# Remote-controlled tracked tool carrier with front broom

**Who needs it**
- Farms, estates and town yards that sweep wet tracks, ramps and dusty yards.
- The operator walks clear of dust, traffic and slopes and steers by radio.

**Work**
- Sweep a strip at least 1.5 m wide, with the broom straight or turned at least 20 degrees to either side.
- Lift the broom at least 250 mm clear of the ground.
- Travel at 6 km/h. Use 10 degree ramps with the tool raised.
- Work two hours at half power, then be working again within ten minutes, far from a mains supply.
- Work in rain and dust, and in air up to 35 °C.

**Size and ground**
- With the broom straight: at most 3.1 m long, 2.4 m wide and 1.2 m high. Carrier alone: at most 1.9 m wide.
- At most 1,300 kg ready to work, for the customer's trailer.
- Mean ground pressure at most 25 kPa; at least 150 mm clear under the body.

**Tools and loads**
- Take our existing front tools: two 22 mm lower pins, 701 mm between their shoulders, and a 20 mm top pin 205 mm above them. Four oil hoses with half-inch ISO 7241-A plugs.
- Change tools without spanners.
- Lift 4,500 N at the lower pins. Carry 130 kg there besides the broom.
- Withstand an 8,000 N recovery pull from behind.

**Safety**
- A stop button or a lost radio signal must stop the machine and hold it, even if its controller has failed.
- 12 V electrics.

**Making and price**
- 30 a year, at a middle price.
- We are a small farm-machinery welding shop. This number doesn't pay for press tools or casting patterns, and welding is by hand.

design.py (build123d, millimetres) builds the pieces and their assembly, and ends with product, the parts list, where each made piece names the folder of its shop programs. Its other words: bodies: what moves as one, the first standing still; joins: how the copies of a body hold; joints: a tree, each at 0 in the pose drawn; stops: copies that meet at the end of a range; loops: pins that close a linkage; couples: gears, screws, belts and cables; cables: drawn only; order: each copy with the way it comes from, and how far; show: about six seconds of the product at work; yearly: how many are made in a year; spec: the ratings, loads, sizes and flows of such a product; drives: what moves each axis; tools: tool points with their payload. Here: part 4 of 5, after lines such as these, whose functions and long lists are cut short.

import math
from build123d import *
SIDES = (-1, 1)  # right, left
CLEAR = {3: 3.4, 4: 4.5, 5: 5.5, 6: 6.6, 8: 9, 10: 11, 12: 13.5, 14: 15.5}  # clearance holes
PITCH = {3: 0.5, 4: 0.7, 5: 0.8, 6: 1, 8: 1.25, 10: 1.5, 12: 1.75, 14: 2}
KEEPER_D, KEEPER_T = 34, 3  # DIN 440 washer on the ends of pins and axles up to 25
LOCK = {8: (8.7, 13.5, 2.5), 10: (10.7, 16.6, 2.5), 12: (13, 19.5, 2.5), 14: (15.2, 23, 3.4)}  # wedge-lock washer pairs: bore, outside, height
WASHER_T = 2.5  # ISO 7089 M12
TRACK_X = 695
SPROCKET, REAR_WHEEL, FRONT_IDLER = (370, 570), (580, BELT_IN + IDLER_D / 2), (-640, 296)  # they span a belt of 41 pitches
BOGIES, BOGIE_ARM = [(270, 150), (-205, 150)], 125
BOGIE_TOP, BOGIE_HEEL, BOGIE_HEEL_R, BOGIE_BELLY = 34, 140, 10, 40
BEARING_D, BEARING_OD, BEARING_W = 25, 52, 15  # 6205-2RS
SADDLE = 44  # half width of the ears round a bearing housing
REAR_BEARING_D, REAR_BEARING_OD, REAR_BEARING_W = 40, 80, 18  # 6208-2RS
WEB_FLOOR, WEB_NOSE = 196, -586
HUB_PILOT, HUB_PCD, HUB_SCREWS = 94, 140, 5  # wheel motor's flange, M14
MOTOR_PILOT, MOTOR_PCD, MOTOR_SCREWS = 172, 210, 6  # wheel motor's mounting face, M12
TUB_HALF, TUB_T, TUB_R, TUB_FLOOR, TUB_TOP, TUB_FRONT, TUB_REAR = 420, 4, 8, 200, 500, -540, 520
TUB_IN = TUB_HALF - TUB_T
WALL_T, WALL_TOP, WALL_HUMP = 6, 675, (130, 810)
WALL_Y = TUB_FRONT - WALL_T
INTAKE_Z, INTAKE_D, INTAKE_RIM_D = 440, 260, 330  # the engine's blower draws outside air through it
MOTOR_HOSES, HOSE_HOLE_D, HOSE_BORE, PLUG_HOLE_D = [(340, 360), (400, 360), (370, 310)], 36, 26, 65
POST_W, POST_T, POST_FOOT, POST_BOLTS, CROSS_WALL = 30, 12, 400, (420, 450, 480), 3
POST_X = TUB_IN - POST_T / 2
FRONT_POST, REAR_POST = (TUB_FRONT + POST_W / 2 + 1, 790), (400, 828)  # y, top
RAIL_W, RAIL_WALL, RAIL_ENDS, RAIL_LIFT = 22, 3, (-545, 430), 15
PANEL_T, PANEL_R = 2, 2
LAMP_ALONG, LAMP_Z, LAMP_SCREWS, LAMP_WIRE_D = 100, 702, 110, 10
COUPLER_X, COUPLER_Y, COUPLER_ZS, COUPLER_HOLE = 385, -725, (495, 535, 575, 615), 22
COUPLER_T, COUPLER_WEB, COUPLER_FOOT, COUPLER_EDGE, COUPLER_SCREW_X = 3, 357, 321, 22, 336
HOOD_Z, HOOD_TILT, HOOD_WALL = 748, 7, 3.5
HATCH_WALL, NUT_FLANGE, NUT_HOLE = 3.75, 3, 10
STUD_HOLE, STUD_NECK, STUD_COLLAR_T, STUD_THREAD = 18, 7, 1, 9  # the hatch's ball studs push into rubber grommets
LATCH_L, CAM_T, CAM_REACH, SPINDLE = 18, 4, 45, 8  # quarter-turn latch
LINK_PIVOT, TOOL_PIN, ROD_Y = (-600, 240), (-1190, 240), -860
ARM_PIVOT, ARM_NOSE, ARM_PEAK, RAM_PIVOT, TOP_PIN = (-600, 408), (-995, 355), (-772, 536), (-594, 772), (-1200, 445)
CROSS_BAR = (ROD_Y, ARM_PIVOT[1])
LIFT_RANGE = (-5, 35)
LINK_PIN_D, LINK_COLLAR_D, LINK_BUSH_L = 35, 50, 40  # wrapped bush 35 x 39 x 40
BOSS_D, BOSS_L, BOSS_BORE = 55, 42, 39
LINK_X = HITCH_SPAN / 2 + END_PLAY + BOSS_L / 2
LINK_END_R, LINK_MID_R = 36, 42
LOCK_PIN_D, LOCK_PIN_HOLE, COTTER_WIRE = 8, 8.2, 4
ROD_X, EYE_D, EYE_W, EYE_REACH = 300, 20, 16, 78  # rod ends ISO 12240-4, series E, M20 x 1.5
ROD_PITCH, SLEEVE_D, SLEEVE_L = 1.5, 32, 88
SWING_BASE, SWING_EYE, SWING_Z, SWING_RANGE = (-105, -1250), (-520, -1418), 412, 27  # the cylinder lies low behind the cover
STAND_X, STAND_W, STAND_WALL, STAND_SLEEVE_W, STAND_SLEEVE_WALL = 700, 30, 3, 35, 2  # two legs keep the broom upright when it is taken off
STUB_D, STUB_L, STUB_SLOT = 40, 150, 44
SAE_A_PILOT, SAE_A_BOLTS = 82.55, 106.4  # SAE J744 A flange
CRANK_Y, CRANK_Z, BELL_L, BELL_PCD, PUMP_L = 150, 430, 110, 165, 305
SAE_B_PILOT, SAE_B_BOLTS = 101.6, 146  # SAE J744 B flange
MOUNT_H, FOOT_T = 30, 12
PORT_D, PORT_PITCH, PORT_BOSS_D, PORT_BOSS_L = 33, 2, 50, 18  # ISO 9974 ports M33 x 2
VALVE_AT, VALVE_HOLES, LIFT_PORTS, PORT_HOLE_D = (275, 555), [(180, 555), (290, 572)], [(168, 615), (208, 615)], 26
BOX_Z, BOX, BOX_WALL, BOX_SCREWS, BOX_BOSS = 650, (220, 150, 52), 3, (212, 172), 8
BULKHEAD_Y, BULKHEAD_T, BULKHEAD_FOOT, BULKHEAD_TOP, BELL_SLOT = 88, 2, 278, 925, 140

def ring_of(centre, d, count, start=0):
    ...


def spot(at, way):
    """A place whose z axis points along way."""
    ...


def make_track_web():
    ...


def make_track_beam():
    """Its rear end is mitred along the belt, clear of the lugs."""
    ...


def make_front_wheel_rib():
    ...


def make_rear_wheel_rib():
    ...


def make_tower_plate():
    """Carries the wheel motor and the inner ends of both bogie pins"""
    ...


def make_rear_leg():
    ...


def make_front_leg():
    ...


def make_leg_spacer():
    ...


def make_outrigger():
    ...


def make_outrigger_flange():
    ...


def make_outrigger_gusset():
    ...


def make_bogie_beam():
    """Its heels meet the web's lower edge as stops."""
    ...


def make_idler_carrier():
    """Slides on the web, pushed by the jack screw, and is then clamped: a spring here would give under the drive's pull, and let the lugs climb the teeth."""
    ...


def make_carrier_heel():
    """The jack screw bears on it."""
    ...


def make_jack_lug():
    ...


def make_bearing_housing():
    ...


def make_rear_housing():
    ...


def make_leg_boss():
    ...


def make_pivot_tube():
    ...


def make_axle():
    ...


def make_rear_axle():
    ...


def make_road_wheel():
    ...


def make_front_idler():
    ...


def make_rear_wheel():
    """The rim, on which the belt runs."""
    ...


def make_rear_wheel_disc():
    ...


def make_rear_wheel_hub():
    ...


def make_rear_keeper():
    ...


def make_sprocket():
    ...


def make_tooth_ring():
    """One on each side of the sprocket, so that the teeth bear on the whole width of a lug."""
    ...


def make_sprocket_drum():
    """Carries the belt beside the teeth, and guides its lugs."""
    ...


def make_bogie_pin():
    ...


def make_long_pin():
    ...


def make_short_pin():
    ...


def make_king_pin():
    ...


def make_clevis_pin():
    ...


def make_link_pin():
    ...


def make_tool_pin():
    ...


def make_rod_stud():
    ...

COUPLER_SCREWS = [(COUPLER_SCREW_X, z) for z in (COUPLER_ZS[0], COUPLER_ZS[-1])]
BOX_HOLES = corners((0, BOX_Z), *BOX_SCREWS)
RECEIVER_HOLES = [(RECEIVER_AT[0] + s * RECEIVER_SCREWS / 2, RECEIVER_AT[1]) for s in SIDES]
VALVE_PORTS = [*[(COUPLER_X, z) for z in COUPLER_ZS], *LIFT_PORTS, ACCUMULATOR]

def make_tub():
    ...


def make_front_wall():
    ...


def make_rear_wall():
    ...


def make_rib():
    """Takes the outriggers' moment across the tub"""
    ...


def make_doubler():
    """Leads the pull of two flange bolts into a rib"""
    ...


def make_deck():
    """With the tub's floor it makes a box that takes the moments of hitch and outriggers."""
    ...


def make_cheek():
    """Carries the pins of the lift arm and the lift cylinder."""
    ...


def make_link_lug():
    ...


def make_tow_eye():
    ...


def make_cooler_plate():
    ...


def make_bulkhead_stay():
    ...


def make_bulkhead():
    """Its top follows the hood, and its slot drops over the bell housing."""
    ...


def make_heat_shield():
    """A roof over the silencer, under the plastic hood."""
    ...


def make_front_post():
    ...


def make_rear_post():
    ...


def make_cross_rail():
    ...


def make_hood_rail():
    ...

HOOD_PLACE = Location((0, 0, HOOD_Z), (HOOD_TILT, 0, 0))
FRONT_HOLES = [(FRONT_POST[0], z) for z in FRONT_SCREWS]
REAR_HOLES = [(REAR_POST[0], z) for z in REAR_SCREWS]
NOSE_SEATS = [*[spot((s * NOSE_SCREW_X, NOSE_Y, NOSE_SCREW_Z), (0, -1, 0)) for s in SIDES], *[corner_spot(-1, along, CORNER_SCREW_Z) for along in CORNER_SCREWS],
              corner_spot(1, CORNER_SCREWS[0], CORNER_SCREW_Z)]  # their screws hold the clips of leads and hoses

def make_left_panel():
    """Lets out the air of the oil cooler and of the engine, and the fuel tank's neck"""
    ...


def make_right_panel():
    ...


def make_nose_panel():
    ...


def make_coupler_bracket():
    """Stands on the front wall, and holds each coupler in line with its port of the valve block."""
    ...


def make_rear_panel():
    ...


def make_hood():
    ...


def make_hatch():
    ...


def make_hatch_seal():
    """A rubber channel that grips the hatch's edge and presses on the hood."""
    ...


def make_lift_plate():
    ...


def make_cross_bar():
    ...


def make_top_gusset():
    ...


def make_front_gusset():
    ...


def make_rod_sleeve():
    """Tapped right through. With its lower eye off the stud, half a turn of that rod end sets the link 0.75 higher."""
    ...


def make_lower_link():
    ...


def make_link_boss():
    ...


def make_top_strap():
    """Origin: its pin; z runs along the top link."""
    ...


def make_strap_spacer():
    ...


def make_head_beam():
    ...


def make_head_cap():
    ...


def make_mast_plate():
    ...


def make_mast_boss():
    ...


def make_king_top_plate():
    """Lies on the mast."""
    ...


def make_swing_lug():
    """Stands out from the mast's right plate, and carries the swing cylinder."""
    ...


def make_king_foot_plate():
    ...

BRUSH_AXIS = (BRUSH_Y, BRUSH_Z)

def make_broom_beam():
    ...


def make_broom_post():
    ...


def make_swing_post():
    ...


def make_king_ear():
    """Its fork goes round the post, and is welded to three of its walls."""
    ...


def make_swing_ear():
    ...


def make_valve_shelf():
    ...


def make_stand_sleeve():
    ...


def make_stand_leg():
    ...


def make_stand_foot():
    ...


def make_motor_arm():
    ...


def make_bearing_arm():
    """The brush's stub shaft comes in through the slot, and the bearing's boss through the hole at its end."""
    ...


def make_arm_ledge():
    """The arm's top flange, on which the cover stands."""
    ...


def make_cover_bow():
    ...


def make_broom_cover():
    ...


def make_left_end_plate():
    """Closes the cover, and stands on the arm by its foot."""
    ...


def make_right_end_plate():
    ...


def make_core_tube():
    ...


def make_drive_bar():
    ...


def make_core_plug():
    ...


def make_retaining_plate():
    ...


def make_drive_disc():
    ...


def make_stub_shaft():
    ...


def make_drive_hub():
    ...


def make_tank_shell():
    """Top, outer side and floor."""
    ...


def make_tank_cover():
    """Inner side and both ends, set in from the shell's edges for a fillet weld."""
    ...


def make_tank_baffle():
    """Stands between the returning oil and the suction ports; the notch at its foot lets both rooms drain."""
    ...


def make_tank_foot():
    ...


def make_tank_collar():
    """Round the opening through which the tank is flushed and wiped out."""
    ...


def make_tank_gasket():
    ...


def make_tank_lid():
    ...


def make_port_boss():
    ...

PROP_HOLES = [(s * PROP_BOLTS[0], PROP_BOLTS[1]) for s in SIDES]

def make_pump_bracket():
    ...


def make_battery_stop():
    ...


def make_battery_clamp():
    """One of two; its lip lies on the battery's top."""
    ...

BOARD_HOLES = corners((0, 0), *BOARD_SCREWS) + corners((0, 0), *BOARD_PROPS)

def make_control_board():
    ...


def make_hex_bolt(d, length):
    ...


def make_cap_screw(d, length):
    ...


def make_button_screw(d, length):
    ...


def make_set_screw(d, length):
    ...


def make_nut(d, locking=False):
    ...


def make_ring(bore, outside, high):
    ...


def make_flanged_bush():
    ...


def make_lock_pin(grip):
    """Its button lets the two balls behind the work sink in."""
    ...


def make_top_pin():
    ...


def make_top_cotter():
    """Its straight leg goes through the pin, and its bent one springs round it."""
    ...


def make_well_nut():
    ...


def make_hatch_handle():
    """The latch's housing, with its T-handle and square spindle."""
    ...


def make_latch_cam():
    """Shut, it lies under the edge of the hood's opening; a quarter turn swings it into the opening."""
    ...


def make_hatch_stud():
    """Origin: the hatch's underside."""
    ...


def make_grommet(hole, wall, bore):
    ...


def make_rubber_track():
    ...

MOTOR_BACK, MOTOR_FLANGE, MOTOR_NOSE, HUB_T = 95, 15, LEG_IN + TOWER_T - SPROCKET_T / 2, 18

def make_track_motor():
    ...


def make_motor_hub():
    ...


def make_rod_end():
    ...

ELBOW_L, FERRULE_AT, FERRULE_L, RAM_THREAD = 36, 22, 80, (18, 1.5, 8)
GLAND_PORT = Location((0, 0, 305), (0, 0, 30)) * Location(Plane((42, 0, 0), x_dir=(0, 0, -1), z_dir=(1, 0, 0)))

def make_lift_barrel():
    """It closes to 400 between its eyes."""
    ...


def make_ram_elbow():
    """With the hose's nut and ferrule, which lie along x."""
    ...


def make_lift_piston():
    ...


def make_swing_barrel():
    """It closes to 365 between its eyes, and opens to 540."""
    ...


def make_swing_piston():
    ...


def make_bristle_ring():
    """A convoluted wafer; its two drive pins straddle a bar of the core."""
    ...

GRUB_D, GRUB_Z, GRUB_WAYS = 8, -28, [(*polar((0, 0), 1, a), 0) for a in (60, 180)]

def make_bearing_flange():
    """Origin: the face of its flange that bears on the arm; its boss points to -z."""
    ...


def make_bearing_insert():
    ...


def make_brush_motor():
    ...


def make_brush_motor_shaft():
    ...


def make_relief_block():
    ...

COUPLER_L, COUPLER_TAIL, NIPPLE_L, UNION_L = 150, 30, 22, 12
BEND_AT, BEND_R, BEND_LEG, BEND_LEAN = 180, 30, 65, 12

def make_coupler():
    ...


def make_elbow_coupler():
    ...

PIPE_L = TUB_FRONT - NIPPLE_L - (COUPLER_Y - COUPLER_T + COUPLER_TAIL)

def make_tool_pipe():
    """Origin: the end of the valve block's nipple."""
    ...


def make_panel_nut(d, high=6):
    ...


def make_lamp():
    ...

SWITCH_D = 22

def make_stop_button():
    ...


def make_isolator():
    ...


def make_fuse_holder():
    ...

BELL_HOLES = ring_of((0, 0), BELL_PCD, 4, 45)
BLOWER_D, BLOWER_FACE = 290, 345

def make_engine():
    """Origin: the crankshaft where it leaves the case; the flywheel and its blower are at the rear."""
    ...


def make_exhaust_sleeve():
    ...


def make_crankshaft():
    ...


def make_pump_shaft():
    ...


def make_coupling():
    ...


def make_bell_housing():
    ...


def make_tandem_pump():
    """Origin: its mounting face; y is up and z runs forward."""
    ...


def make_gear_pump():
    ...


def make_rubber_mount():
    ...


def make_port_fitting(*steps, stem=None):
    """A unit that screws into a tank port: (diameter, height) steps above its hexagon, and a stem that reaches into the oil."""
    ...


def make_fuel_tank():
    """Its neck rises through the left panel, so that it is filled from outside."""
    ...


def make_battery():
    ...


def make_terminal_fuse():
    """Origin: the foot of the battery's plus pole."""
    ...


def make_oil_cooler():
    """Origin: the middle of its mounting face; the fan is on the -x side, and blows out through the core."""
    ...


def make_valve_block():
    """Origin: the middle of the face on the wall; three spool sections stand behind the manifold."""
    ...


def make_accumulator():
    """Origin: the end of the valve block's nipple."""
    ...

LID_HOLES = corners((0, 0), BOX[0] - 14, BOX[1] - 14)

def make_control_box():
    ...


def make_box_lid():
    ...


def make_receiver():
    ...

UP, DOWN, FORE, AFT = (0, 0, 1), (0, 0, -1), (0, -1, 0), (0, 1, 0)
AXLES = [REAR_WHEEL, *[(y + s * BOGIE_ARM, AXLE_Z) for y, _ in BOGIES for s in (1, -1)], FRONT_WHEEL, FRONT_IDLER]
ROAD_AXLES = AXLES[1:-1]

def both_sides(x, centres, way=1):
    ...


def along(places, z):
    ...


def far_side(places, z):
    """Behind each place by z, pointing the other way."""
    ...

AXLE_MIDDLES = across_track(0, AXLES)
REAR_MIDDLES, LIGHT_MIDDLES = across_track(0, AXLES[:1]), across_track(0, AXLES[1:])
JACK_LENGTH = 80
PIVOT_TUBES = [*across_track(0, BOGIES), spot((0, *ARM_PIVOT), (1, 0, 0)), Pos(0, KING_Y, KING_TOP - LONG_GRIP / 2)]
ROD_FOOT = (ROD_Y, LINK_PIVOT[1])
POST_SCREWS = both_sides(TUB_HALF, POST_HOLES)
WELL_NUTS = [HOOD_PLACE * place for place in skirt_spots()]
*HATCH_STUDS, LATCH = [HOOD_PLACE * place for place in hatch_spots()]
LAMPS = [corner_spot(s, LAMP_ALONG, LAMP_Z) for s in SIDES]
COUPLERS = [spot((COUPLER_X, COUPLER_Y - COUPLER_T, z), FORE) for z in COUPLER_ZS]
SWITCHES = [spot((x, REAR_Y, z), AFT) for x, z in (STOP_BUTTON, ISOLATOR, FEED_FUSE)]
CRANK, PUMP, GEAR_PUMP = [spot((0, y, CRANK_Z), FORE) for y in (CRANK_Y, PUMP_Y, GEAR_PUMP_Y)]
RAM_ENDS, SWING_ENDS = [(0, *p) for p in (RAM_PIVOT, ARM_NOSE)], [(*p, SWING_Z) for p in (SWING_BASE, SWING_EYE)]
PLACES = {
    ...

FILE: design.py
    "Box screw": [spot((x, TUB_FRONT + 4, z), AFT) for x, z in (*BOX_HOLES, *RECEIVER_HOLES)],
    # upper frame and covers
    "Front post": [Location((s * POST_X, FRONT_POST[0], POST_FOOT), (0, 0, 90 - 90 * s)) for s in SIDES],
    "Rear post": [Location((s * POST_X, REAR_POST[0], POST_FOOT), (0, 0, 90 - 90 * s)) for s in SIDES],
    "Cross rail": [spot((POST_T / 2 - POST_X, y, top - POST_W / 2 - 4), (1, 0, 0)) for y, top in (FRONT_POST, REAR_POST)],
    "Hood rail": [HOOD_PLACE * Location(Plane((s * (TUB_IN + RAIL_W / 2), 0, RAIL_LIFT), x_dir=(s, 0, 0), z_dir=AFT)) for s in SIDES],
    "Post screw": POST_SCREWS,
    "Right panel": [Pos(-TUB_IN - PANEL_T / 2, 0, 0)],
    "Left panel": [Pos(TUB_IN + PANEL_T / 2, 0, 0)],
    "Nose panel": [Pos()],
    "Rear panel": [Pos()],
    "Panel screw": both_sides(TUB_HALF, FRONT_HOLES + REAR_HOLES),
    "Lamp": LAMPS,
    "Lamp screw": far_side([lamp * Pos(s * LAMP_SCREWS / 2, 0, 0) for lamp in LAMPS for s in SIDES], PANEL_T),
    "Nose screw": NOSE_SEATS,
    "Nose nut": far_side(NOSE_SEATS, PANEL_T),
    "Coupler bracket": [Pos()],
    "Coupler bracket screw": [spot((x, WALL_Y - COUPLER_T, z), FORE) for x, z in COUPLER_SCREWS],
    "Coupler": [*COUPLERS[:2], COUPLERS[3]],
    "Elbow coupler": [COUPLERS[2] * Rot(0, 0, BEND_LEAN)],
    "Tool pipe": [spot((COUPLER_X, TUB_FRONT - NIPPLE_L, z), FORE) for z in COUPLER_ZS],
    "Coupler nut": far_side(COUPLERS, COUPLER_T),
    "Stop button": SWITCHES[:1],
    "Isolator": SWITCHES[1:2],
    "Fuse holder": SWITCHES[2:],
    "Switch nut": far_side(SWITCHES, PANEL_T),
    "Hood": [HOOD_PLACE],
    "Hatch": [HOOD_PLACE],
    "Well nut": WELL_NUTS,
    "Skirt screw": along(WELL_NUTS, NUT_FLANGE + HOOD_WALL + 0.3),
    "Hatch seal": [HOOD_PLACE],
    "Hatch grommet": HATCH_STUDS,
    "Hatch stud": along(HATCH_STUDS, NUT_FLANGE),
    "Hatch screw": along(HATCH_STUDS, NUT_FLANGE + HATCH_WALL),
    "Hatch handle": along([LATCH], NUT_FLANGE + HATCH_WALL),
    "Latch nut": far_side([LATCH], -NUT_FLANGE),
    "Latch cam": along([LATCH], NUT_FLANGE + HATCH_WALL),
    "Cam screw": far_side([LATCH], LATCH_L + CAM_T - NUT_FLANGE - HATCH_WALL),
}


def placed(name, piece):
    return [place * piece for place in PLACES[name]]


if __name__ == "__main__":
    assembly = Compound(children=[
        *placed("Tub", make_tub()),  # Tub
        *placed("Front wall", make_front_wall()),  # Front wall
        *placed("Rear wall", make_rear_wall()),  # Rear wall
        *placed("Rib", make_rib()),  # Rib
        *placed("Deck", make_deck()),  # Deck
        *placed("Doubler", make_doubler()),  # Doubler
        *placed("Cheek", make_cheek()),  # Cheek
        *placed("Link lug", make_link_lug()),  # Link lug
        *placed("Tow eye", make_tow_eye()),  # Tow eye
        *placed("Cooler plate", make_cooler_plate()),  # Cooler plate
        *placed("Bulkhead stay", make_bulkhead_stay()),  # Bulkhead stay
        *placed("Intake seal", make_ring(INTAKE_D, BLOWER_D, TUB_REAR - CRANK_Y - BLOWER_FACE)),  # Intake seal
        *placed("Hose grommet", make_grommet(HOSE_HOLE_D, TUB_T, HOSE_BORE)),  # Hose grommet
        *placed("Track web", make_track_web()),  # Track web
        *placed("Tower plate", make_tower_plate()),  # Tower plate
        *placed("Rear leg", make_rear_leg()),  # Rear leg
        *placed("Front leg", make_front_leg()),  # Front leg
        *placed("Leg boss", make_leg_boss()),  # Leg boss
        *placed("Leg spacer", make_leg_spacer()),  # Leg spacer
        *placed("Outrigger", make_outrigger()),  # Outrigger
        *placed("Outrigger flange", make_outrigger_flange()),  # Outrigger flange
        *placed("Outrigger gusset", make_outrigger_gusset()),  # Outrigger gusset
        *placed("Track beam", make_track_beam()),  # Track beam
        *placed("Front wheel rib", make_front_wheel_rib()),  # Front wheel rib
        *placed("Rear wheel rib", make_rear_wheel_rib()),  # Rear wheel rib
        *placed("Jack lug", make_jack_lug()),  # Jack lug
        *placed("Bogie beam", make_bogie_beam()),  # Bogie beam
        *placed("Idler carrier", make_idler_carrier()),  # Idler carrier
        *placed("Carrier heel", make_carrier_heel()),  # Carrier heel
        *placed("Bearing housing", make_bearing_housing()),  # Bearing housing
        *placed("Axle", make_axle()),  # Axle
        *placed("Outer ring", make_ring(33.7, BEARING_OD, BEARING_W)),  # Outer ring
        *placed("Inner ring", make_ring(BEARING_D, 33.6, BEARING_W)),  # Inner ring
        *placed("Rear housing", make_rear_housing()),  # Rear housing
        *placed("Rear axle", make_rear_axle()),  # Rear axle
        *placed("Rear outer ring", make_ring(54.1, REAR_BEARING_OD, REAR_BEARING_W)),  # Rear outer ring
        *placed("Rear inner ring", make_ring(REAR_BEARING_D, 54, REAR_BEARING_W)),  # Rear inner ring
        *placed("Rear wheel", make_rear_wheel()),  # Rear wheel
        *placed("Rear wheel disc", make_rear_wheel_disc()),  # Rear wheel disc
        *placed("Rear wheel hub", make_rear_wheel_hub()),  # Rear wheel hub
        *placed("Road wheel", make_road_wheel()),  # Road wheel
        *placed("Front idler", make_front_idler()),  # Front idler
        *placed("Wheel washer", make_ring(CLEAR[10], KEEPER_D, KEEPER_T)),  # Wheel washer
        *placed("Wheel lock", make_ring(*LOCK[10])),  # Wheel lock
        *placed("Wheel screw", make_cap_screw(10, 20)),  # Wheel screw
        *placed("Rear keeper", make_rear_keeper()),  # Rear keeper
        *placed("Rear lock", make_ring(*LOCK[10])),  # Rear lock
        *placed("Rear screw", make_cap_screw(10, 25)),  # Rear screw
        *placed("Carrier bolt", make_hex_bolt(12, 40)),  # Carrier bolt
        *placed("Carrier washer", make_ring(13, 24, WASHER_T)),  # Carrier washer
        *placed("Carrier nut", make_nut(12, True)),  # Carrier nut
        *placed("Jack screw", make_hex_bolt(12, JACK_LENGTH)),  # Jack screw
        *placed("Jack nut", make_nut(12)),  # Jack nut
        *placed("Track motor", make_track_motor()),  # Track motor
        *placed("Motor hub", make_motor_hub()),  # Motor hub
        *placed("Motor lock", make_ring(*LOCK[12])),  # Motor lock
        *placed("Motor bolt", make_hex_bolt(12, 30)),  # Motor bolt
        *placed("Sprocket", make_sprocket()),  # Sprocket
        *placed("Tooth ring", make_tooth_ring()),  # Tooth ring
        *placed("Sprocket drum", make_sprocket_drum()),  # Sprocket drum
        *placed("Sprocket lock", make_ring(*LOCK[14])),  # Sprocket lock
        *placed("Sprocket bolt", make_hex_bolt(14, 45)),  # Sprocket bolt
        *placed("Rubber track", make_rubber_track()),  # Rubber track
        *placed("Flange washer", make_ring(13, 24, WASHER_T)),  # Flange washer
        *placed("Doubler washer", make_ring(13, 24, WASHER_T)),  # Doubler washer
        *placed("Flange bolt", make_hex_bolt(12, 60)),  # Flange bolt
        *placed("Flange nut", make_nut(12, True)),  # Flange nut
        *placed("Pivot tube", make_pivot_tube()),  # Pivot tube
        *placed("Flanged bush", make_flanged_bush()),  # Flanged bush
        *placed("Bogie pin", make_bogie_pin()),  # Bogie pin
        *placed("Long pin", make_long_pin()),  # Long pin
        *placed("Short pin", make_short_pin()),  # Short pin
        *placed("King pin", make_king_pin()),  # King pin
        *placed("Clevis pin", make_clevis_pin()),  # Clevis pin
        *placed("Link pin", make_link_pin()),  # Link pin
        *placed("Tool pin", make_tool_pin()),  # Tool pin
        *placed("Rod stud", make_rod_stud()),  # Rod stud
        *placed("Pin washer", make_ring(CLEAR[10], KEEPER_D, KEEPER_T)),  # Pin washer
        *placed("Link keeper", make_rear_keeper()),  # Link keeper
        *placed("Pin lock", make_ring(*LOCK[10])),  # Pin lock
        *placed("Pin screw", make_hex_bolt(10, 20)),  # Pin screw
        *placed("Lift plate", make_lift_plate()),  # Lift plate
        *placed("Cross bar", make_cross_bar()),  # Cross bar
        *placed("Top gusset", make_top_gusset()),  # Top gusset
        *placed("Front gusset", make_front_gusset()),  # Front gusset
        *placed("Lift barrel", make_lift_barrel()),  # Lift barrel
        *placed("Ram elbow", make_ram_elbow()),  # Ram elbow
        *placed("Lift piston", make_lift_piston()),  # Lift piston
        *placed("Rod sleeve", make_rod_sleeve()),  # Rod sleeve
        *placed("Rod nut", make_nut(20)),  # Rod nut
        *placed("Rod end", make_rod_end()),  # Rod end
        *placed("Lower link", make_lower_link()),  # Lower link
        *placed("Link boss", make_link_boss()),  # Link boss
        *placed("Link bush", make_ring(LINK_PIN_D, BOSS_BORE, LINK_BUSH_L)),  # Link bush
        *placed("Hook pin", make_lock_pin(2 * LINK_END_R)),  # Hook pin
        *placed("Top strap", make_top_strap()),  # Top strap
        *placed("Strap spacer", make_strap_spacer()),  # Strap spacer
        *placed("Top pin", make_top_pin()),  # Top pin
        *placed("Top cotter", make_top_cotter()),  # Top cotter
        *placed("Head beam", make_head_beam()),  # Head beam
        *placed("Head cap", make_head_cap()),  # Head cap
        *placed("Mast plate", make_mast_plate()),  # Mast plate
        *placed("Mast boss", make_mast_boss()),  # Mast boss
        *placed("King top plate", make_king_top_plate()),  # King top plate
        *placed("King foot plate", make_king_foot_plate()),  # King foot plate
        *placed("Swing lug", make_swing_lug()),  # Swing lug
        *placed("Swing barrel", make_swing_barrel()),  # Swing barrel
        *placed("Swing piston", make_swing_piston()),  # Swing piston
        *placed("Broom beam", make_broom_beam()),  # Broom beam
        *placed("Broom post", make_broom_post()),  # Broom post
        *placed("Swing post", make_swing_post()),  # Swing post
        *placed("King ear", make_king_ear()),  # King ear
        *placed("Swing ear", make_swing_ear()),  # Swing ear
        *placed("Valve shelf", make_valve_shelf()),  # Valve shelf
        *placed("Stand sleeve", make_stand_sleeve()),  # Stand sleeve
        *placed("Stand leg", make_stand_leg()),  # Stand leg
        *placed("Stand foot", make_stand_foot()),  # Stand foot
        *placed("Stand pin", make_lock_pin(STAND_SLEEVE_W)),  # Stand pin
        *placed("Bearing arm", make_bearing_arm()),  # Bearing arm
        *placed("Motor arm", make_motor_arm()),  # Motor arm
        *placed("Arm ledge", make_arm_ledge()),  # Arm ledge
        *placed("Cover bow", make_cover_bow()),  # Cover bow
        *placed("Broom cover", make_broom_cover()),  # Broom cover
        *placed("Right end plate", make_right_end_plate()),  # Right end plate
        *placed("Left end plate", make_left_end_plate()),  # Left end plate
        *placed("Cover screw", make_button_screw(8, 12)),  # Cover screw
        *placed("Foot screw", make_hex_bolt(8, 20)),  # Foot screw
        *placed("Foot nut", make_nut(8, True)),  # Foot nut
        *placed("Lip screw", make_hex_bolt(8, 16)),  # Lip screw
        *placed("Lip nut", make_nut(8, True)),  # Lip nut
        *placed("Core tube", make_core_tube()),  # Core tube
        *placed("Drive bar", make_drive_bar()),  # Drive bar
        *placed("Core plug", make_core_plug()),  # Core plug
        *placed("Stub shaft", make_stub_shaft()),  # Stub shaft
        *placed("Drive disc", make_drive_disc()),  # Drive disc
        *placed("Drive hub", make_drive_hub()),  # Drive hub
        *placed("Bristle ring", (bristle_ring := make_bristle_ring())),  # Bristle ring
        *placed("Wire ring", bristle_ring),  # Wire ring
        *placed("Retaining plate", make_retaining_plate()),  # Retaining plate
        *placed("Retaining lock", make_ring(*LOCK[8])),  # Retaining lock
        *placed("Retaining screw", make_hex_bolt(8, 20)),  # Retaining screw
        *placed("Bearing flange", make_bearing_flange()),  # Bearing flange
        *placed("Bearing insert", make_bearing_insert()),  # Bearing insert
        *placed("Grub screw", make_set_screw(GRUB_D, GRUB_D)),  # Grub screw
        *placed("Bearing bolt", make_hex_bolt(14, 45)),  # Bearing bolt
        *placed("Bearing nut", make_nut(14, True)),  # Bearing nut
        *placed("Brush motor", make_brush_motor()),  # Brush motor
        *placed("Brush motor shaft", make_brush_motor_shaft()),  # Brush motor shaft
        *placed("Brush motor bolt", make_cap_screw(12, 40)),  # Brush motor bolt
        *placed("Brush motor nut", make_nut(12, True)),  # Brush motor nut
        *placed("Relief block", make_relief_block()),  # Relief block
        *placed("Relief screw", make_cap_screw(8, 60)),  # Relief screw
        *placed("Rubber mount", make_rubber_mount()),  # Rubber mount
        *placed("Engine", make_engine()),  # Engine
        *placed("Exhaust sleeve", make_exhaust_sleeve()),  # Exhaust sleeve
        *placed("Crankshaft", make_crankshaft()),  # Crankshaft
        *placed("Coupling", make_coupling()),  # Coupling
        *placed("Bell housing", make_bell_housing()),  # Bell housing
        *placed("Tandem pump", make_tandem_pump()),  # Tandem pump
        *placed("Pump shaft", make_pump_shaft()),  # Pump shaft
        *placed("Gear pump", make_gear_pump()),  # Gear pump
        *placed("Pump bracket", make_pump_bracket()),  # Pump bracket
        *placed("Engine lock", make_ring(*LOCK[10])),  # Engine lock
        *placed("Engine screw", make_cap_screw(10, 25)),  # Engine screw
        *placed("Bell screw", make_cap_screw(10, 30)),  # Bell screw
        *placed("Pump screw", make_cap_screw(12, 30)),  # Pump screw
        *placed("Gear pump screw", make_cap_screw(10, 30)),  # Gear pump screw
        *placed("Bracket lock", make_ring(*LOCK[10])),  # Bracket lock
        *placed("Bracket screw", make_hex_bolt(10, 20)),  # Bracket screw
        *placed("Bulkhead", make_bulkhead()),  # Bulkhead
        *placed("Heat shield", make_heat_shield()),  # Heat shield
        *placed("Bulkhead grommet", make_grommet(HOSE_HOLE_D, BULKHEAD_T, HOSE_BORE)),  # Bulkhead grommet
        *placed("Bulkhead screw", make_button_screw(6, 12)),  # Bulkhead screw
        *placed("Tank shell", make_tank_shell()),  # Tank shell
        *placed("Tank cover", make_tank_cover()),  # Tank cover
        *placed("Tank baffle", make_tank_baffle()),  # Tank baffle
        *placed("Tank foot", make_tank_foot()),  # Tank foot
        *placed("Port boss", make_port_boss()),  # Port boss
        *placed("Filler cap", make_port_fitting((30, 20), (70, 40))),  # Filler cap
        *placed("Return filter", make_port_fitting((76, 30), (96, 105), stem=(28, 280))),  # Return filter
        *placed("Oil sender", make_port_fitting((28, 35), stem=(14, 200))),  # Oil sender
        *placed("Sight glass", make_port_fitting((30, 6))),  # Sight glass
        *placed("Suction strainer", make_port_fitting((36, 14), stem=(30, 190))),  # Suction strainer
        *placed("Drain fitting", make_port_fitting((24, 14))),  # Drain fitting
        *placed("Drain plug", make_port_fitting()),  # Drain plug
        *placed("Tank collar", make_tank_collar()),  # Tank collar
        *placed("Tank gasket", make_tank_gasket()),  # Tank gasket
        *placed("Tank lid", make_tank_lid()),  # Tank lid
        *placed("Tank lid screw", make_hex_bolt(6, 16)),  # Tank lid screw
        *placed("Tank screw", make_hex_bolt(8, 16)),  # Tank screw
        *placed("Fuel tank", make_fuel_tank()),  # Fuel tank
        *placed("Fuel tank screw", make_hex_bolt(8, 20)),  # Fuel tank screw
        *placed("Battery", make_battery()),  # Battery
        *placed("Terminal fuse", make_terminal_fuse()),  # Terminal fuse
        *placed("Battery stop", make_battery_stop()),  # Battery stop
        *placed("Battery clamp", make_battery_clamp()),  # Battery clamp
        *placed("Clamp screw", make_hex_bolt(8, 12)),  # Clamp screw
        *placed("Oil cooler", make_oil_cooler()),  # Oil cooler
        *placed("Cooler screw", make_cap_screw(8, 16)),  # Cooler screw
        *placed("Valve block", make_valve_block()),  # Valve block
        *placed("Valve screw", make_hex_bolt(10, 25)),  # Valve screw
        *placed("Accumulator", make_accumulator()),  # Accumulator
        *placed("Wall grommet", make_grommet(PORT_HOLE_D, WALL_T, 14)),  # Wall grommet
        *placed("Control box", make_control_box()),  # Control box
        *placed("Control board", make_control_board()),  # Control board
        *placed("Board screw", make_button_screw(3, 8)),  # Board screw
        *placed("Box lid", make_box_lid()),  # Box lid
        *placed("Lid screw", make_button_screw(4, 12)),  # Lid screw
        *placed("Receiver", make_receiver()),  # Receiver
        *placed("Box screw", make_cap_screw(6, 10)),  # Box screw
        *placed("Front post", make_front_post()),  # Front post
        *placed("Rear post", make_rear_post()),  # Rear post
        *placed("Cross rail", make_cross_rail()),  # Cross rail
        *placed("Hood rail", make_hood_rail()),  # Hood rail
        *placed("Post screw", make_button_screw(6, 16)),  # Post screw
        *placed("Right panel", make_right_panel()),  # Right panel
        *placed("Left panel", make_left_panel()),  # Left panel
        *placed("Nose panel", make_nose_panel()),  # Nose panel
        *placed("Rear panel", make_rear_panel()),  # Rear panel
        *placed("Panel screw", make_button_screw(6, 16)),  # Panel screw

        *placed("Lamp", make_lamp()),  # Lamp
        *placed("Lamp screw", make_button_screw(5, 12)),  # Lamp screw
        *placed("Nose screw", make_button_screw(6, 12)),  # Nose screw
        *placed("Nose nut", make_nut(6, True)),  # Nose nut
        *placed("Coupler bracket", make_coupler_bracket()),  # Coupler bracket
        *placed("Coupler bracket screw", make_cap_screw(8, 25)),  # Coupler bracket screw
        *placed("Coupler", make_coupler()),  # Coupler
        *placed("Elbow coupler", make_elbow_coupler()),  # Elbow coupler
        *placed("Tool pipe", make_tool_pipe()),  # Tool pipe
        *placed("Coupler nut", make_panel_nut(COUPLER_HOLE)),  # Coupler nut
        *placed("Stop button", make_stop_button()),  # Stop button
        *placed("Isolator", make_isolator()),  # Isolator
        *placed("Fuse holder", make_fuse_holder()),  # Fuse holder
        *placed("Switch nut", make_panel_nut(SWITCH_D)),  # Switch nut
        *placed("Hood", make_hood()),  # Hood
        *placed("Hatch", make_hatch()),  # Hatch
        *placed("Well nut", make_well_nut()),  # Well nut
        *placed("Skirt screw", make_button_screw(5, 20)),  # Skirt screw
        *placed("Hatch seal", make_hatch_seal()),  # Hatch seal
        *placed("Hatch grommet", make_grommet(STUD_HOLE, HOOD_WALL, STUD_NECK)),  # Hatch grommet
        *placed("Hatch stud", make_hatch_stud()),  # Hatch stud
        *placed("Hatch screw", make_button_screw(5, 12)),  # Hatch screw
        *placed("Hatch handle", make_hatch_handle()),  # Hatch handle
        *placed("Latch nut", make_panel_nut(SWITCH_D)),  # Latch nut
        *placed("Latch cam", make_latch_cam()),  # Latch cam
        *placed("Cam screw", make_hex_bolt(6, 10)),  # Cam screw
    ])


# ---------------------------------------------------------------- the product

BLACK, ORANGE, ZINC = "#16161c paint", "#f4600c paint", "zinc steel"
S235, S355, C45, POM = "mild steel S235", "structural steel S355", "steel C45", "acetal (POM)"
MADE = [
    (S355, BLACK, "Tub, Front wall, Rear wall, Rib, Deck, Doubler, Cheek, Link lug, Tow eye, Cooler plate, Battery stop, Top strap, Strap spacer, "
                  "Head beam, Head cap, Mast plate, Mast boss, King top plate, King foot plate, Swing lug, Broom beam, Broom post, Swing post, King ear, Swing ear, Valve shelf, "
                  "Core tube, Drive bar, Core plug, Stub shaft, Drive disc, Drive hub, Retaining plate, Pivot tube, Outrigger, Outrigger flange, Rear leg, Front leg, Leg boss, Leg spacer, "
                  "Outrigger gusset, Sprocket, Tooth ring, Sprocket drum, Rear wheel, Rear wheel disc, Rear wheel hub, Rear keeper, Tool pin, Stand sleeve, Stand leg, Stand foot"),
    (S355, ORANGE, "Track web, Tower plate, Jack lug, Bogie beam, Idler carrier, Carrier heel, Bearing housing, Lift plate, Cross bar, Top gusset, Front gusset, Rod sleeve, Lower link, Link boss, Link pin, Rod stud, "
                   "Track beam, Front wheel rib, Rear wheel rib, Rear housing"),
    (S235, BLACK, "Front post, Rear post, Cross rail, Hood rail, Right panel, Left panel, Nose panel, Rear panel, Coupler bracket, Broom cover, Right end plate, Left end plate, "
                  "Bearing arm, Motor arm, Arm ledge, Cover bow, Pump bracket, Tank shell, Tank cover, Tank foot, Port boss, Battery clamp, Bulkhead stay, Tank collar"),
    (S235, ZINC, "Bulkhead, Heat shield, Tank lid"),
    (S235, "steel", "Tank baffle"),
    (C45, ZINC, "Axle, Rear axle, Bogie pin, Long pin, Short pin, King pin, Clevis pin"),
    (POM, "#1c1c20 plastic", "Road wheel, Front idler"),
    ("ASA", "#f4600c plastic", "Hood"),
    ("ASA", "#101018 plastic", "Hatch"),
    ("FR4", "green", "Control board"),
]
STANDARD = {  # M12 and M14 are of class 10.9, the rest 8.8; screws in tapped steel that have no lock washer are set with thread locker
    "BEARING 6205": "Outer ring, Inner ring", "ISO4762 M10x20": "Wheel screw", "ISO4017 M12x40": "Carrier bolt", "ISO7040 M12": "Carrier nut, Flange nut, Brush motor nut",
    "ISO4017 M12x80": "Jack screw", "ISO4032 M12": "Jack nut", "ISO4017 M12x30": "Motor bolt", "ISO4017 M14x45": "Sprocket bolt, Bearing bolt", "ISO4017 M12x60": "Flange bolt",
    "ISO7089 M12": "Carrier washer, Flange washer, Doubler washer",  # hardened, 300 HV
    "ISO4017 M10x20": "Pin screw, Bracket screw", "ISO4035 M20x1.5": "Rod nut", "ISO7380 M8x12": "Cover screw", "ISO7040 M8": "Foot nut, Lip nut", "ISO4017 M8x16": "Tank screw, Lip screw",
    "ISO7040 M14": "Bearing nut", "ISO4762 M12x40": "Brush motor bolt", "ISO4762 M8x60": "Relief screw", "ISO4762 M10x25": "Engine screw, Rear screw",
    "ISO4762 M10x30": "Bell screw, Gear pump screw", "ISO4762 M12x30": "Pump screw", "ISO4017 M8x20": "Fuel tank screw, Retaining screw, Foot screw", "ISO4017 M8x12": "Clamp screw", "ISO4762 M8x16": "Cooler screw",
    "ISO4017 M10x25": "Valve screw", "ISO7380 M3x8": "Board screw", "ISO7380 M4x12": "Lid screw", "ISO4762 M6x10": "Box screw", "ISO4026 M8x8": "Grub screw",
    "ISO7380 M6x16": "Panel screw, Post screw", "ISO4762 M8x25": "Coupler bracket screw", "ISO7380 M6x12": "Nose screw, Bulkhead screw", "ISO7040 M6": "Nose nut",
    "ISO7380 M5x12": "Lamp screw, Hatch screw", "ISO7380 M5x20": "Skirt screw", "ISO4017 M6x16": "Tank lid screw", "ISO4017 M6x10": "Cam screw",
}


def thread(d, start, way, depth, male=False, pitch=None):
    return {"male": male, "d": d, "pitch": pitch or PITCH[d], "from": list(start), "to": [p + w * depth for p, w in zip(start, way)]}


def tapped(d, places, z, depth):
    return [thread(d, (*p, z), DOWN, depth) for p in places]


def unit(name, material, finish, grams, threads=()):
    return {"bought": name, "material": material, "finish": finish, "grams": grams, **({"threads": list(threads)} if threads else {})}


TRACK_MOTOR = "hydraulic wheel motor 470 cm3, 200 bar, with taper roller bearings, case drain and spring-applied brake"
REAR_BEARING = "sealed ball bearing 6208-2RS C3"
LIFT_RAM, SWING_CYLINDER = "hydraulic cylinder 63/35 x 200, closed length 400", "hydraulic cylinder 40/22 x 175, closed length 365, with twin holding valve that relieves at 100 bar"
ORBITAL, UCF_UNIT = "orbital hydraulic motor 200 cm3, SAE A, keyed shaft 32, high-pressure shaft seal", "flange bearing UCF208 with set screws"
ENGINE = "air-cooled V-twin petrol engine 26 kW with 12 V starter and start relay, alternator, fuel pump, throttle actuator, speed pick-up, guarded blower, and heat-shielded headers and silencer"
TANDEM = "tandem axial piston pump 2 x 18 cm3, SAE B, 12 V proportional control with ramp orifices, with charge pump, relief and loop flushing valves, delayed brake valve and pressure switch"
ENCLOSURE, KEEPER = "die-cast enclosure IP65 220 x 150 x 56 with cable glands and multi-hole inserts", "washer DIN 440 M10"
PORT_THREAD = [thread(PORT_D, (0, 0, 0), DOWN, PORT_BOSS_L, True, PORT_PITCH)]
PANEL_THREAD = [thread(SWITCH_D, (0, 0, 0), DOWN, 20, True, 1.5)]
NUT_THREAD = [thread(SWITCH_D, (0, 0, 0), UP, 6, False, 1.5)]
COUPLER_THREAD = [thread(COUPLER_HOLE, (0, 0, 0), DOWN, COUPLER_TAIL, True, 1.5)]
VALVE_THREADS = [*[thread(d, (x - VALVE_AT[0], 0, z - VALVE_AT[1]), AFT, 22) for d, places in ((10, VALVE_HOLES), (8, COUPLER_SCREWS)) for x, z in places],
                 *[thread(COUPLER_HOLE, (x - VALVE_AT[0], -NIPPLE_L, z - VALVE_AT[1]), AFT, UNION_L + 3, True, 1.5) for x, z in VALVE_PORTS if (x, z) not in LIFT_PORTS]]
RUBBER, CAST, GREY = "black rubber", "#26262a paint", "#8a8d92 paint"
UNITS = {
    "Rubber track": unit("rubber track 320 x 86 x 41 with steel cords and inner drive lugs", "rubber", "#1e1e24 rubber", 52000),
    "Track motor": unit(TRACK_MOTOR, "cast iron", CAST, 28000, tapped(12, ring_of((0, 0), MOTOR_PCD, MOTOR_SCREWS), 0, MOTOR_FLANGE)),
    "Motor hub": unit(TRACK_MOTOR, "steel", "steel", 5000, tapped(14, ring_of((0, 0), HUB_PCD, HUB_SCREWS), 0, HUB_T)),
    "Rear outer ring": unit(REAR_BEARING, "steel", "steel", 240), "Rear inner ring": unit(REAR_BEARING, "steel", "steel", 130),
    "Wheel washer": unit(KEEPER, "steel", "blackened steel", 19),
    "Pin washer": unit(KEEPER, "steel", ZINC, 19),
    **{name: unit(f"wedge-lock washer pair M{d}", "steel", ZINC, grams)
       for name, d, grams in (("Wheel lock", 10, 2), ("Rear lock", 10, 2), ("Pin lock", 10, 2), ("Engine lock", 10, 2), ("Bracket lock", 10, 2), ("Motor lock", 12, 3), ("Sprocket lock", 14, 6), ("Retaining lock", 8, 2))},
    "Flanged bush": unit("flanged plain bush 25 x 28 x 21.5, steel-backed PTFE", "bronze", "bronze", 25),
    "Link bush": unit("plain bush 35 x 39 x 40, steel-backed PTFE", "bronze", "bronze", 70),
    "Hose grommet": unit("rubber grommet 36 x 26", "rubber NBR", RUBBER, 8),
    "Wall grommet": unit("rubber grommet 26 x 14", "rubber NBR", RUBBER, 5),
    "Bulkhead grommet": unit("silicone grommet 36 x 26", "rubber silicone", RUBBER, 7),
    "Intake seal": unit("self-adhesive foam ring 260 x 290 x 25", "rubber EPDM", RUBBER, 50),
    "Rod end": unit("rod end 20, male M20 x 1.5", "steel", ZINC, 310, [thread(20, (0, 0, EYE_REACH), DOWN, 50, True, ROD_PITCH)]),
    "Hook pin": unit(f"ball lock pin {LOCK_PIN_D} x {2 * LINK_END_R}", "steel", ZINC, 55), "Stand pin": unit(f"ball lock pin {LOCK_PIN_D} x {STAND_SLEEVE_W}", "steel", ZINC, 40),
    "Top pin": unit("top link pin 20 x 132 with cross hole", "steel", ZINC, 350),
    "Top cotter": {**unit("spring cotter clip DIN 11024, wire 4", "spring steel", ZINC, 19), "flexible": True},
    "Lift barrel": unit(LIFT_RAM, "steel", CAST, 6200, [thread(RAM_THREAD[0], GLAND_PORT.position, -Plane(GLAND_PORT).z_dir, RAM_THREAD[2] + 1, False, RAM_THREAD[1])]),
    "Lift piston": unit(LIFT_RAM, "steel", "chrome", 3600),
    "Ram elbow": unit("adjustable elbow M18 x 1.5 with hose end 3/8 inch", "steel", ZINC, 190, [thread(RAM_THREAD[0], (0, 0, 0), DOWN, RAM_THREAD[2], True, RAM_THREAD[1])]),
    "Accumulator": unit("diaphragm accumulator 0.75 l, 210 bar, charged to 16 bar, M22 x 1.5", "steel", CAST, 2700, [thread(COUPLER_HOLE, (0, 0, 0), DOWN, UNION_L, False, 1.5)]),
    "Swing barrel": unit(SWING_CYLINDER, "steel", CAST, 3000), "Swing piston": unit(SWING_CYLINDER, "steel", "chrome", 1300),
    "Bristle ring": unit("convoluted brush wafer 125 x 500, polypropylene bristles", "PP", "#1484c0 plastic", 900),
    "Wire ring": unit("convoluted brush wafer 125 x 500, polypropylene and steel wire bristles", "PP", "#16506c plastic", 1200),
    "Bearing flange": unit(UCF_UNIT, "cast iron", "#e2492a paint", 1250), "Bearing insert": unit(UCF_UNIT, "steel", "steel", 640, [thread(GRUB_D, Vector(0, 0, GRUB_Z) + Vector(way) * (STUB_D / 2), way, 6.5) for way in GRUB_WAYS]),
    "Brush motor": unit(ORBITAL, "cast iron", CAST, 7400), "Brush motor shaft": unit(ORBITAL, "steel", "steel", 600),
    "Relief block": unit("crossover relief valve 50 l/min, 140 bar", "steel", ZINC, 4000),
    "Coupler": unit("bulkhead quick coupler ISO 7241-A 1/2 inch with plug", "steel", ZINC, 480, COUPLER_THREAD),
    "Elbow coupler": unit("bulkhead quick coupler ISO 7241-A 1/2 inch with plug and 90 degree hose end", "steel", ZINC, 580, COUPLER_THREAD),
    "Tool pipe": unit("hydraulic pipe 15 x 1.5 with cutting rings and union nuts M22 x 1.5, ISO 8434-1", "steel", ZINC, 150,
                      [thread(COUPLER_HOLE, (0, 0, z), way, UNION_L, False, 1.5) for z, way in ((0, DOWN), (PIPE_L, UP))]),
    "Coupler nut": unit("bulkhead nut M22 x 1.5", "steel", ZINC, 15, NUT_THREAD),
    "Rubber mount": unit("rubber mount 50 x 30, M10 male and female", "rubber NR", RUBBER, 130, [thread(10, (0, 0, 0), DOWN, 15, True), *tapped(10, [(0, 0)], MOUNT_H, 16)]),
    "Engine": unit(ENGINE, "aluminium", GREY, 66000, [thread(10, (x, 0, z), AFT, 22) for x, z in BELL_HOLES]), "Crankshaft": unit(ENGINE, "steel", "steel", 700),
    "Exhaust sleeve": unit("exhaust insulating sleeve 34 x 46 x 340 of silica glass fibre, for 900 C, with a stainless band clamp at each end", "glass fibre", GREY, 150),
    "Coupling": unit("jaw coupling size 28 with keyed clamp hubs", "steel", "steel", 1500),
    "Bell housing": unit("bell housing for SAE B pump", "aluminium", "aluminium", 2000, tapped(12, ring_of((0, 0), SAE_B_BOLTS, 2), BELL_L, 18)),
    "Tandem pump": unit(TANDEM, "cast iron", CAST, 26000, tapped(10, [*ring_of((0, 0), SAE_A_BOLTS, 2), *[(x, z - CRANK_Z) for x, z in PROP_HOLES]], PUMP_L, 22)),
    "Pump shaft": unit(TANDEM, "steel", "steel", 350),
    "Gear pump": unit("gear pump 14 cm3, SAE A, driven through the tandem pump's splined shaft", "aluminium", "aluminium", 3500),
    "Filler cap": unit("filler breather M33 x 2", "steel", ZINC, 200, PORT_THREAD), "Return filter": unit("spin-on return filter 10 micron, 60 l/min, with head, bypass and drop tube, M33 x 2", "steel", GREY, 1300, PORT_THREAD),
    "Oil sender": unit("oil level switch with NTC temperature sensor, M33 x 2", "brass", "brass", 180, PORT_THREAD), "Sight glass": unit("oil sight glass M33 x 2", "aluminium", "aluminium", 50, PORT_THREAD),
    "Suction strainer": unit("suction fitting with strainer, M33 x 2", "steel", ZINC, 300, PORT_THREAD), "Drain fitting": unit("hose adapter M33 x 2", "steel", ZINC, 150, PORT_THREAD),
    "Drain plug": unit("magnetic screw plug M33 x 2 with seal", "steel", ZINC, 220, PORT_THREAD),
    "Tank gasket": unit("flat gasket 120 x 170 x 2 with six holes", "rubber NBR", RUBBER, 30),
    "Fuel tank": unit("fuel tank 14 l with slanted neck, vented cap and pick-up with tap", "HDPE", "#303030 plastic", 2500),
    "Battery": unit("starter battery 12 V 60 Ah, LB2", "PP", "#202020 plastic", 14500),
    "Terminal fuse": unit("battery pole clamp with fuse 200 A and cover", "PA6", "#b01818 plastic", 120),
    "Fuse holder": unit("sealed panel fuse holder 22 mm with fuse 30 A", "PA6", "#101018 plastic", 30, PANEL_THREAD),
    "Oil cooler": unit("oil cooler 0.13 kW/K with bypass and guarded fan 225 mm 12 V 90 W", "aluminium", "aluminium", 7000),
    "Valve block": unit("open-centre solenoid valve block 12 V, 50 l/min, three sections, with main relief, section reliefs, flow controls, and load-holding and float valves for the lift",
                        "steel", "blackened steel", 18000, VALVE_THREADS),
    "Control box": unit(ENCLOSURE, "aluminium", GREY, 750, [*tapped(4, LID_HOLES, BOX[2], 14), *tapped(3, BOARD_HOLES, BOX_WALL + BOX_BOSS, 8)]),
    "Box lid": unit("gasketed lid for enclosure 220 x 150", "aluminium", GREY, 340),
    "Receiver": unit("radio receiver 2.4 GHz 12 V 2 W with CAN, two monitored stop contacts and tilt sensor", "PA6", "#d8b010 plastic", 400),
    "Lamp": unit("LED bar 12 V 6 W, sealed", "PC", "#dfe6ff plastic", 150, [thread(5, (s * LAMP_SCREWS / 2, 0, 0), UP, 12) for s in SIDES]),
    "Stop button": unit("emergency stop switch 22 mm, two break contacts", "PA6", "#c81818 plastic", 60, PANEL_THREAD),
    "Isolator": unit("keyed battery isolator switch 12 V 200 A", "PA6", "#c81818 plastic", 130, PANEL_THREAD),
    "Switch nut": unit("panel nut M22 x 1.5", "brass", "brass", 12, NUT_THREAD),
    "Hatch handle": unit("quarter-turn latch M22 x 1.5 with T-handle", "PA6", "#101018 plastic", 45, [thread(SWITCH_D, (0, 0, 0), DOWN, LATCH_L, True, 1.5), thread(6, (0, 0, -LATCH_L - CAM_T), UP, 12)]),
    "Latch nut": unit("panel nut M22 x 1.5", "brass", "brass", 12, NUT_THREAD), "Latch cam": unit("cranked cam 45 for quarter-turn latch", "steel", ZINC, 35),
    "Hatch stud": unit("ball stud, female M5", "steel", ZINC, 4, tapped(5, [(0, 0)], 0, STUD_THREAD)), "Hatch grommet": unit("rubber grommet 18 x 7", "rubber EPDM", RUBBER, 2),
    "Hatch seal": unit("self-adhesive rubber edge trim, 3.7 m", "rubber EPDM", RUBBER, 330),
    "Well nut": unit("rubber well nut M5 with brass insert", "rubber EPDM", RUBBER, 3, tapped(5, [(0, 0)], -4, 10)),
}
PIECES = {
    **{name: {"folder": name.lower().replace(" ", "_"), "material": material, "finish": finish} for material, finish, names in MADE for name in names.split(", ")},
    "Link keeper": {"folder": "rear_keeper", "material": S355, "finish": ORANGE},
    **{name: {"bought": size} for size, names in STANDARD.items() for name in names.split(", ")},
    **UNITS,
}


def copies(names, *numbers):
    """Copies of the pieces named: those numbers, or all."""
    return [f"{name}-{n}" for name in names.split(", ") for n in numbers or range(1, len(PLACES[name]) + 1)]


def share(names, part, parts=2):
    """One of the equal shares of each piece's copies: the right or the left track unit's, or one axle's."""
    return [copy for name in names.split(", ") for count in [len(PLACES[name]) // parts] for copy in copies(name)[part * count:(part + 1) * count]]


def keeper(*numbers):
    return copies("Pin washer, Pin lock, Pin screw", *numbers)


def bushed_tube(n):
    return [f"Pivot tube-{n}", *share("Flanged bush", n - 1, len(PIVOT_TUBES))]


HANDS, STATIONS = ("right", "left"), ("rear wheel", "wheel 1", "wheel 2", "wheel 3", "wheel 4", "front wheel", "idler")
AXLE_COUNT = len(AXLE_MIDDLES)


LIGHT_PARTS = ("Bearing housing", "Axle", "Outer ring", "Inner ring", "Wheel washer", "Wheel lock", "Wheel screw")
REAR_PARTS = dict(zip(LIGHT_PARTS, ("Rear housing", "Rear axle", "Rear outer ring", "Rear inner ring", "Rear keeper", "Rear lock", "Rear screw")))


def at_axle(names, k):
    """The copies of these pieces at axle k; the rear axles have heavier ones in their place."""
    side, station = divmod(k, len(AXLES))
    if station:
        return share(names, k - side - 1, len(LIGHT_MIDDLES))
    return share(", ".join(REAR_PARTS[name] for name in names.split(", ")), side)


def wheels(k):
    side, station = divmod(k, len(AXLES))
    if station in (0, len(AXLES) - 1):
        return share("Front idler" if station else "Rear wheel, Rear wheel disc, Rear wheel hub", side)
    return share("Road wheel", side * len(ROAD_AXLES) + station - 1, 2 * len(ROAD_AXLES))


def axle_name(k):
    return f"{HANDS[k // len(AXLES)]} {STATIONS[k % len(AXLES)]}"


BOGIE_NAMES = [f"{hand} {end} bogie" for hand in HANDS for end in ("rear", "front")]
BOGIE_AXLES = [[side * len(AXLES) + 1 + 2 * b + j for j in (0, 1)] for side in (0, 1) for b in (0, 1)]
BROOM_FRAME = "Broom beam, Broom post, Swing post, King ear, Swing ear, Valve shelf, Bearing arm, Motor arm, Arm ledge, Cover bow, Stand sleeve"
BODIES = {
    "chassis": ["Tub-1"],
    **{f"{hand} sprocket": share("Motor hub, Sprocket, Tooth ring, Sprocket drum, Sprocket lock, Sprocket bolt", i) for i, hand in enumerate(HANDS)},
    **{name: [f"Bogie beam-{b + 1}", *bushed_tube(b + 1), *[c for k in BOGIE_AXLES[b] for c in at_axle("Bearing housing, Outer ring", k)]] for b, name in enumerate(BOGIE_NAMES)},
    **{axle_name(k): [*at_axle("Axle, Inner ring, Wheel washer, Wheel lock, Wheel screw", k), *wheels(k)] for k in range(AXLE_COUNT)},
    "crank": copies("Crankshaft, Coupling, Pump shaft"),
    "lift arm": [*copies("Lift plate, Cross bar, Top gusset, Front gusset"), *bushed_tube(5), *copies("Rod stud", 1, 2), "Short pin-1", *keeper(7, 13, 14)],
    "lift barrel": copies("Lift barrel, Ram elbow"), "lift piston": ["Lift piston-1"],
    **{f"{hand} lift rod": [f"Rod sleeve-{i + 1}", *copies("Rod nut, Rod end", 2 * i + 1, 2 * i + 2)] for i, hand in enumerate(HANDS)},
    **{f"{hand} link": [*share("Lower link, Link boss, Link bush, Hook pin", i), f"Rod stud-{3 + i}", *keeper(15 + i)] for i, hand in enumerate(HANDS)},
    "top link": [*copies("Top strap, Strap spacer"), *copies("Rod nut, Rod end", 5)],
    "headstock": [*copies("Head beam, Head cap, Mast plate, Mast boss, King top plate, King foot plate, Swing lug, King pin, Tool pin, Top pin, Top cotter"), "Clevis pin-1", *keeper(8, 9, 11, 12)],
    "swing barrel": ["Swing barrel-1"], "swing piston": ["Swing piston-1"],
    "broom": [*copies(BROOM_FRAME), *copies("Broom cover, Right end plate, Left end plate, Cover screw, Foot screw, Foot nut, Bearing flange, Bearing bolt, Bearing nut, Brush motor, Brush motor bolt, "
                                            "Brush motor nut, Relief block, Relief screw, Lip screw, Lip nut, Stand leg, Stand foot, Stand pin"), *bushed_tube(6), "Clevis pin-2", *keeper(10)],
    "brush": copies("Core tube, Drive bar, Core plug, Stub shaft, Drive disc, Drive hub, Bristle ring, Wire ring, Retaining plate, Retaining lock, Retaining screw, Bearing insert, Grub screw, Brush motor shaft"),
}


def joined(how, one, others):
    return [[one, other, how] for other in others]


def paired(how, ones, others):
    return [[a, b, how] for a, b in zip(ones, others)]


def track_welds(i):
    web, tower, carrier, beam, sprocket = share("Track web, Tower plate, Idler carrier, Track beam, Sprocket", i)
    tubes, legs, spacers, housings = share("Outrigger", i), share("Rear leg, Front leg", i), share("Leg spacer", i), share("Rear housing, Bearing housing", i)
    ribs, flanges, gussets, rings = share("Rear wheel rib, Front wheel rib", i), share("Outrigger flange", i), share("Outrigger gusset", i), share("Tooth ring", i)
    return [*joined("weld", web, [*tubes, *spacers, f"Jack lug-{i + 1}", housings[0], housings[-2], beam, *ribs]), *joined("weld", tower, [*tubes, beam, *gussets]), *paired("weld", tubes, legs),
            *joined("weld", beam, ribs), *paired("weld", ribs, (housings[0], housings[-2])), *paired("weld", spacers, legs), *paired("weld", share("Leg boss", i), legs), *paired("weld", tubes, flanges),
            *[[gusset, other[k // 2], "weld"] for k, gusset in enumerate(gussets) for other in (tubes, flanges)],
            *joined("weld", carrier, [housings[-1], f"Carrier heel-{i + 1}"]), *joined("weld", sprocket, rings), *paired("weld", rings[::SIDES[1 - i]], share("Sprocket drum", i))]


JOINS = [  # all welds are MAG
    *joined("weld", "Tub-1", copies("Front wall, Rear wall, Rib, Deck, Doubler, Cooler plate")), *joined("weld", "Deck-1", copies("Rib, Front wall, Rear wall, Battery stop, Bulkhead stay")),
    ["Rear wall-1", "Intake seal-1", "glue"], ["Bulkhead-1", "Heat shield-1", "weld"],
    *[[f"Rib-{k // 2 % 2 + 1}", doubler, "weld"] for k, doubler in enumerate(copies("Doubler"))],
    *joined("weld", "Front wall-1", copies("Cheek, Link lug")), ["Rear wall-1", "Tow eye-1", "weld"],
    *paired("weld", copies("Link lug, Head cap"), copies("Link pin, Tool pin")),
    *paired("snap", copies("Lower link, Stand sleeve, Top pin"), copies("Hook pin, Stand pin, Top cotter")),
    *track_welds(0), *track_welds(1),
    *[join for ring in ("Rear wheel", "Rear wheel hub") for join in paired("weld", copies("Rear wheel disc"), copies(ring))],
    *[join for b, axles in enumerate(BOGIE_AXLES) for join in joined("weld", f"Bogie beam-{b + 1}", [f"Pivot tube-{b + 1}", *[housing for k in axles for housing in at_axle("Bearing housing", k)]])],
    *[join for k in range(AXLE_COUNT) for part, ring in (("Bearing housing", "Outer ring"), ("Axle", "Inner ring")) for join in joined("press", *at_axle(part, k), at_axle(ring, k))],
    *[join for n in range(1, len(PIVOT_TUBES) + 1) for join in joined("press", f"Pivot tube-{n}", bushed_tube(n)[1:])],
    *paired("press", copies("Link boss"), copies("Link bush")),
    *[join for tube in ("Pivot tube-5", "Cross bar-1") for join in joined("weld", tube, copies("Lift plate"))],
    *paired("weld", 2 * copies("Lift plate"), copies("Top gusset, Front gusset")), *joined("weld", "Cross bar-1", [*copies("Top gusset, Front gusset"), *copies("Rod stud", 1, 2)]),
    *[join for i in (0, 1) for join in joined("weld", f"Lower link-{i + 1}", [*share("Link boss", i), f"Rod stud-{3 + i}"])],
    *joined("weld", "Strap spacer-1", copies("Top strap")),
    *joined("weld", "Head beam-1", copies("Mast plate, Head cap")), *[join for plate in copies("King top plate, King foot plate") for join in joined("weld", plate, copies("Mast plate"))],
    ["Mast plate-1", "Swing lug-1", "weld"], *paired("weld", copies("Mast plate"), copies("Mast boss")),
    *joined("weld", "Broom beam-1", copies("Broom post, Swing post, Bearing arm, Motor arm, Cover bow, Stand sleeve")), *paired("weld", copies("Stand leg"), copies("Stand foot")),
    *[join for one in ("Broom post-1", "Pivot tube-6") for join in joined("weld", one, copies("King ear"))],
    ["Swing post-1", "Swing ear-1", "weld"], ["Broom post-2", "Valve shelf-1", "weld"],
    *paired("weld", copies("Bearing arm, Motor arm"), copies("Arm ledge")),
    *joined("weld", "Broom cover-1", copies("Right end plate, Left end plate")),
    *joined("weld", "Core tube-1", copies("Drive bar, Core plug, Drive disc")), ["Core plug-1", "Stub shaft-1", "weld"], ["Drive disc-1", "Drive hub-1", "weld"],
    *joined("clamp", "Coupling-1", copies("Crankshaft, Pump shaft")), ["Engine-1", "Exhaust sleeve-1", "clamp"],
    *joined("weld", "Tank shell-1", [*copies("Tank cover, Tank baffle, Tank foot, Tank collar"), *copies("Port boss", 1, 2, 3, 4, 8)]), *joined("weld", "Tank cover-1", copies("Port boss", 5, 6, 7)),
    ["Battery-1", "Terminal fuse-1", "clamp"],
    *joined("weld", "Cross rail-1", copies("Front post")), *joined("weld", "Cross rail-2", copies("Rear post")),
    *[join for i in (0, 1) for join in joined("weld", f"Hood rail-{i + 1}", share("Front post, Rear post", i))],
    # The well nuts are pushed in by hand, and swell behind the wall when their screws are tightened
    *[join for i in (0, 1) for join in joined("press", f"Hood rail-{i + 1}", share("Well nut", i))],
    *paired("snap", copies("Hatch grommet"), copies("Hatch stud")), ["Hatch-1", "Hatch seal-1", "glue"],
]

X = (1, 0, 0)


def hinge(name, on, moves, at, axis=X, **more):
    return {"name": name, "type": "hinge", "on": on, "moves": moves, "at": list(at), "axis": list(axis), **more}


def stroke(name, on, moves, ends):
    return {"name": name, "type": "slide", "on": on, "moves": moves, "at": list(ends[0]), "axis": list((Vector(ends[1]) - Vector(ends[0])).normalized())}


def loop(a, b, at, axis=X):
    return {"between": [a, b], "at": list(at), "axis": list(axis)}


def rock_limit():
    """The angle at which a bogie's heel meets the web."""
    slope = math.atan2(BOGIE_TOP, BOGIE_ARM + SADDLE - BOGIE_HEEL)
    y, z = BOGIE_HEEL - BOGIE_HEEL_R * math.tan(slope / 2), BOGIE_TOP - BOGIE_HEEL_R
    return round(math.degrees(math.asin((WEB_FLOOR - BOGIES[0][1] - BOGIE_HEEL_R) / math.hypot(y, z)) - math.atan2(z, y)), 2)


ROCK = rock_limit()
BOGIE_OF = {k: name for name, axles in zip(BOGIE_NAMES, BOGIE_AXLES) for k in axles}
JOINTS = [
    *[hinge(f"{hand} track", "chassis", f"{hand} sprocket", (s * TRACK_X, *SPROCKET)) for s, hand in zip(SIDES, HANDS)],
    # The ground sets the bogies. The idlers' slides and the rod ends' threads are set with a spanner and locked, the stands are pinned, and the tool's pins lie at the bottom of their hooks: these are no joints here
    *[hinge(name, "chassis", name, place.position, range=[-ROCK, ROCK], holds_by="load") for name, place in zip(BOGIE_NAMES, PIVOT_TUBES)],
    *[hinge(axle_name(k), BOGIE_OF.get(k, "chassis"), axle_name(k), place.position) for k, place in enumerate(AXLE_MIDDLES)],
    hinge("engine", "chassis", "crank", CRANK.position, FORE),
    hinge("lift", "chassis", "lift arm", (0, *ARM_PIVOT), (-1, 0, 0), range=list(LIFT_RANGE)),
    hinge("lift barrel", "chassis", "lift barrel", RAM_ENDS[0]), stroke("lift stroke", "lift barrel", "lift piston", RAM_ENDS),
    *[hinge(f"{hand} lift rod", "lift arm", f"{hand} lift rod", (s * ROD_X, *CROSS_BAR)) for s, hand in zip(SIDES, HANDS)],
    *[hinge(f"{hand} link", "chassis", f"{hand} link", (s * LINK_X, *LINK_PIVOT)) for s, hand in zip(SIDES, HANDS)],
    hinge("top link", "lift arm", "top link", (0, *ARM_NOSE)),
    hinge("headstock", "right link", "headstock", (-LINK_X, *TOOL_PIN)),
    hinge("swing", "headstock", "broom", PIVOT_TUBES[-1].position, UP, range=[-SWING_RANGE, SWING_RANGE]),
    hinge("swing barrel", "headstock", "swing barrel", SWING_ENDS[0], UP), stroke("swing stroke", "swing barrel", "swing piston", SWING_ENDS),
    hinge("brush", "broom", "brush", (0, *BRUSH_AXIS), (-1, 0, 0)),
]
LOOPS = [
    loop("lift piston", "lift arm", RAM_ENDS[1]),
    *[loop(f"{hand} lift rod", f"{hand} link", (s * ROD_X, *ROD_FOOT)) for s, hand in zip(SIDES, HANDS)],
    loop("top link", "headstock", (0, *TOP_PIN)), {**loop("left link", "headstock", (LINK_X, *TOOL_PIN)), "type": "slot", "along": list(UP)},
    loop("swing piston", "broom", SWING_ENDS[1], UP),
]
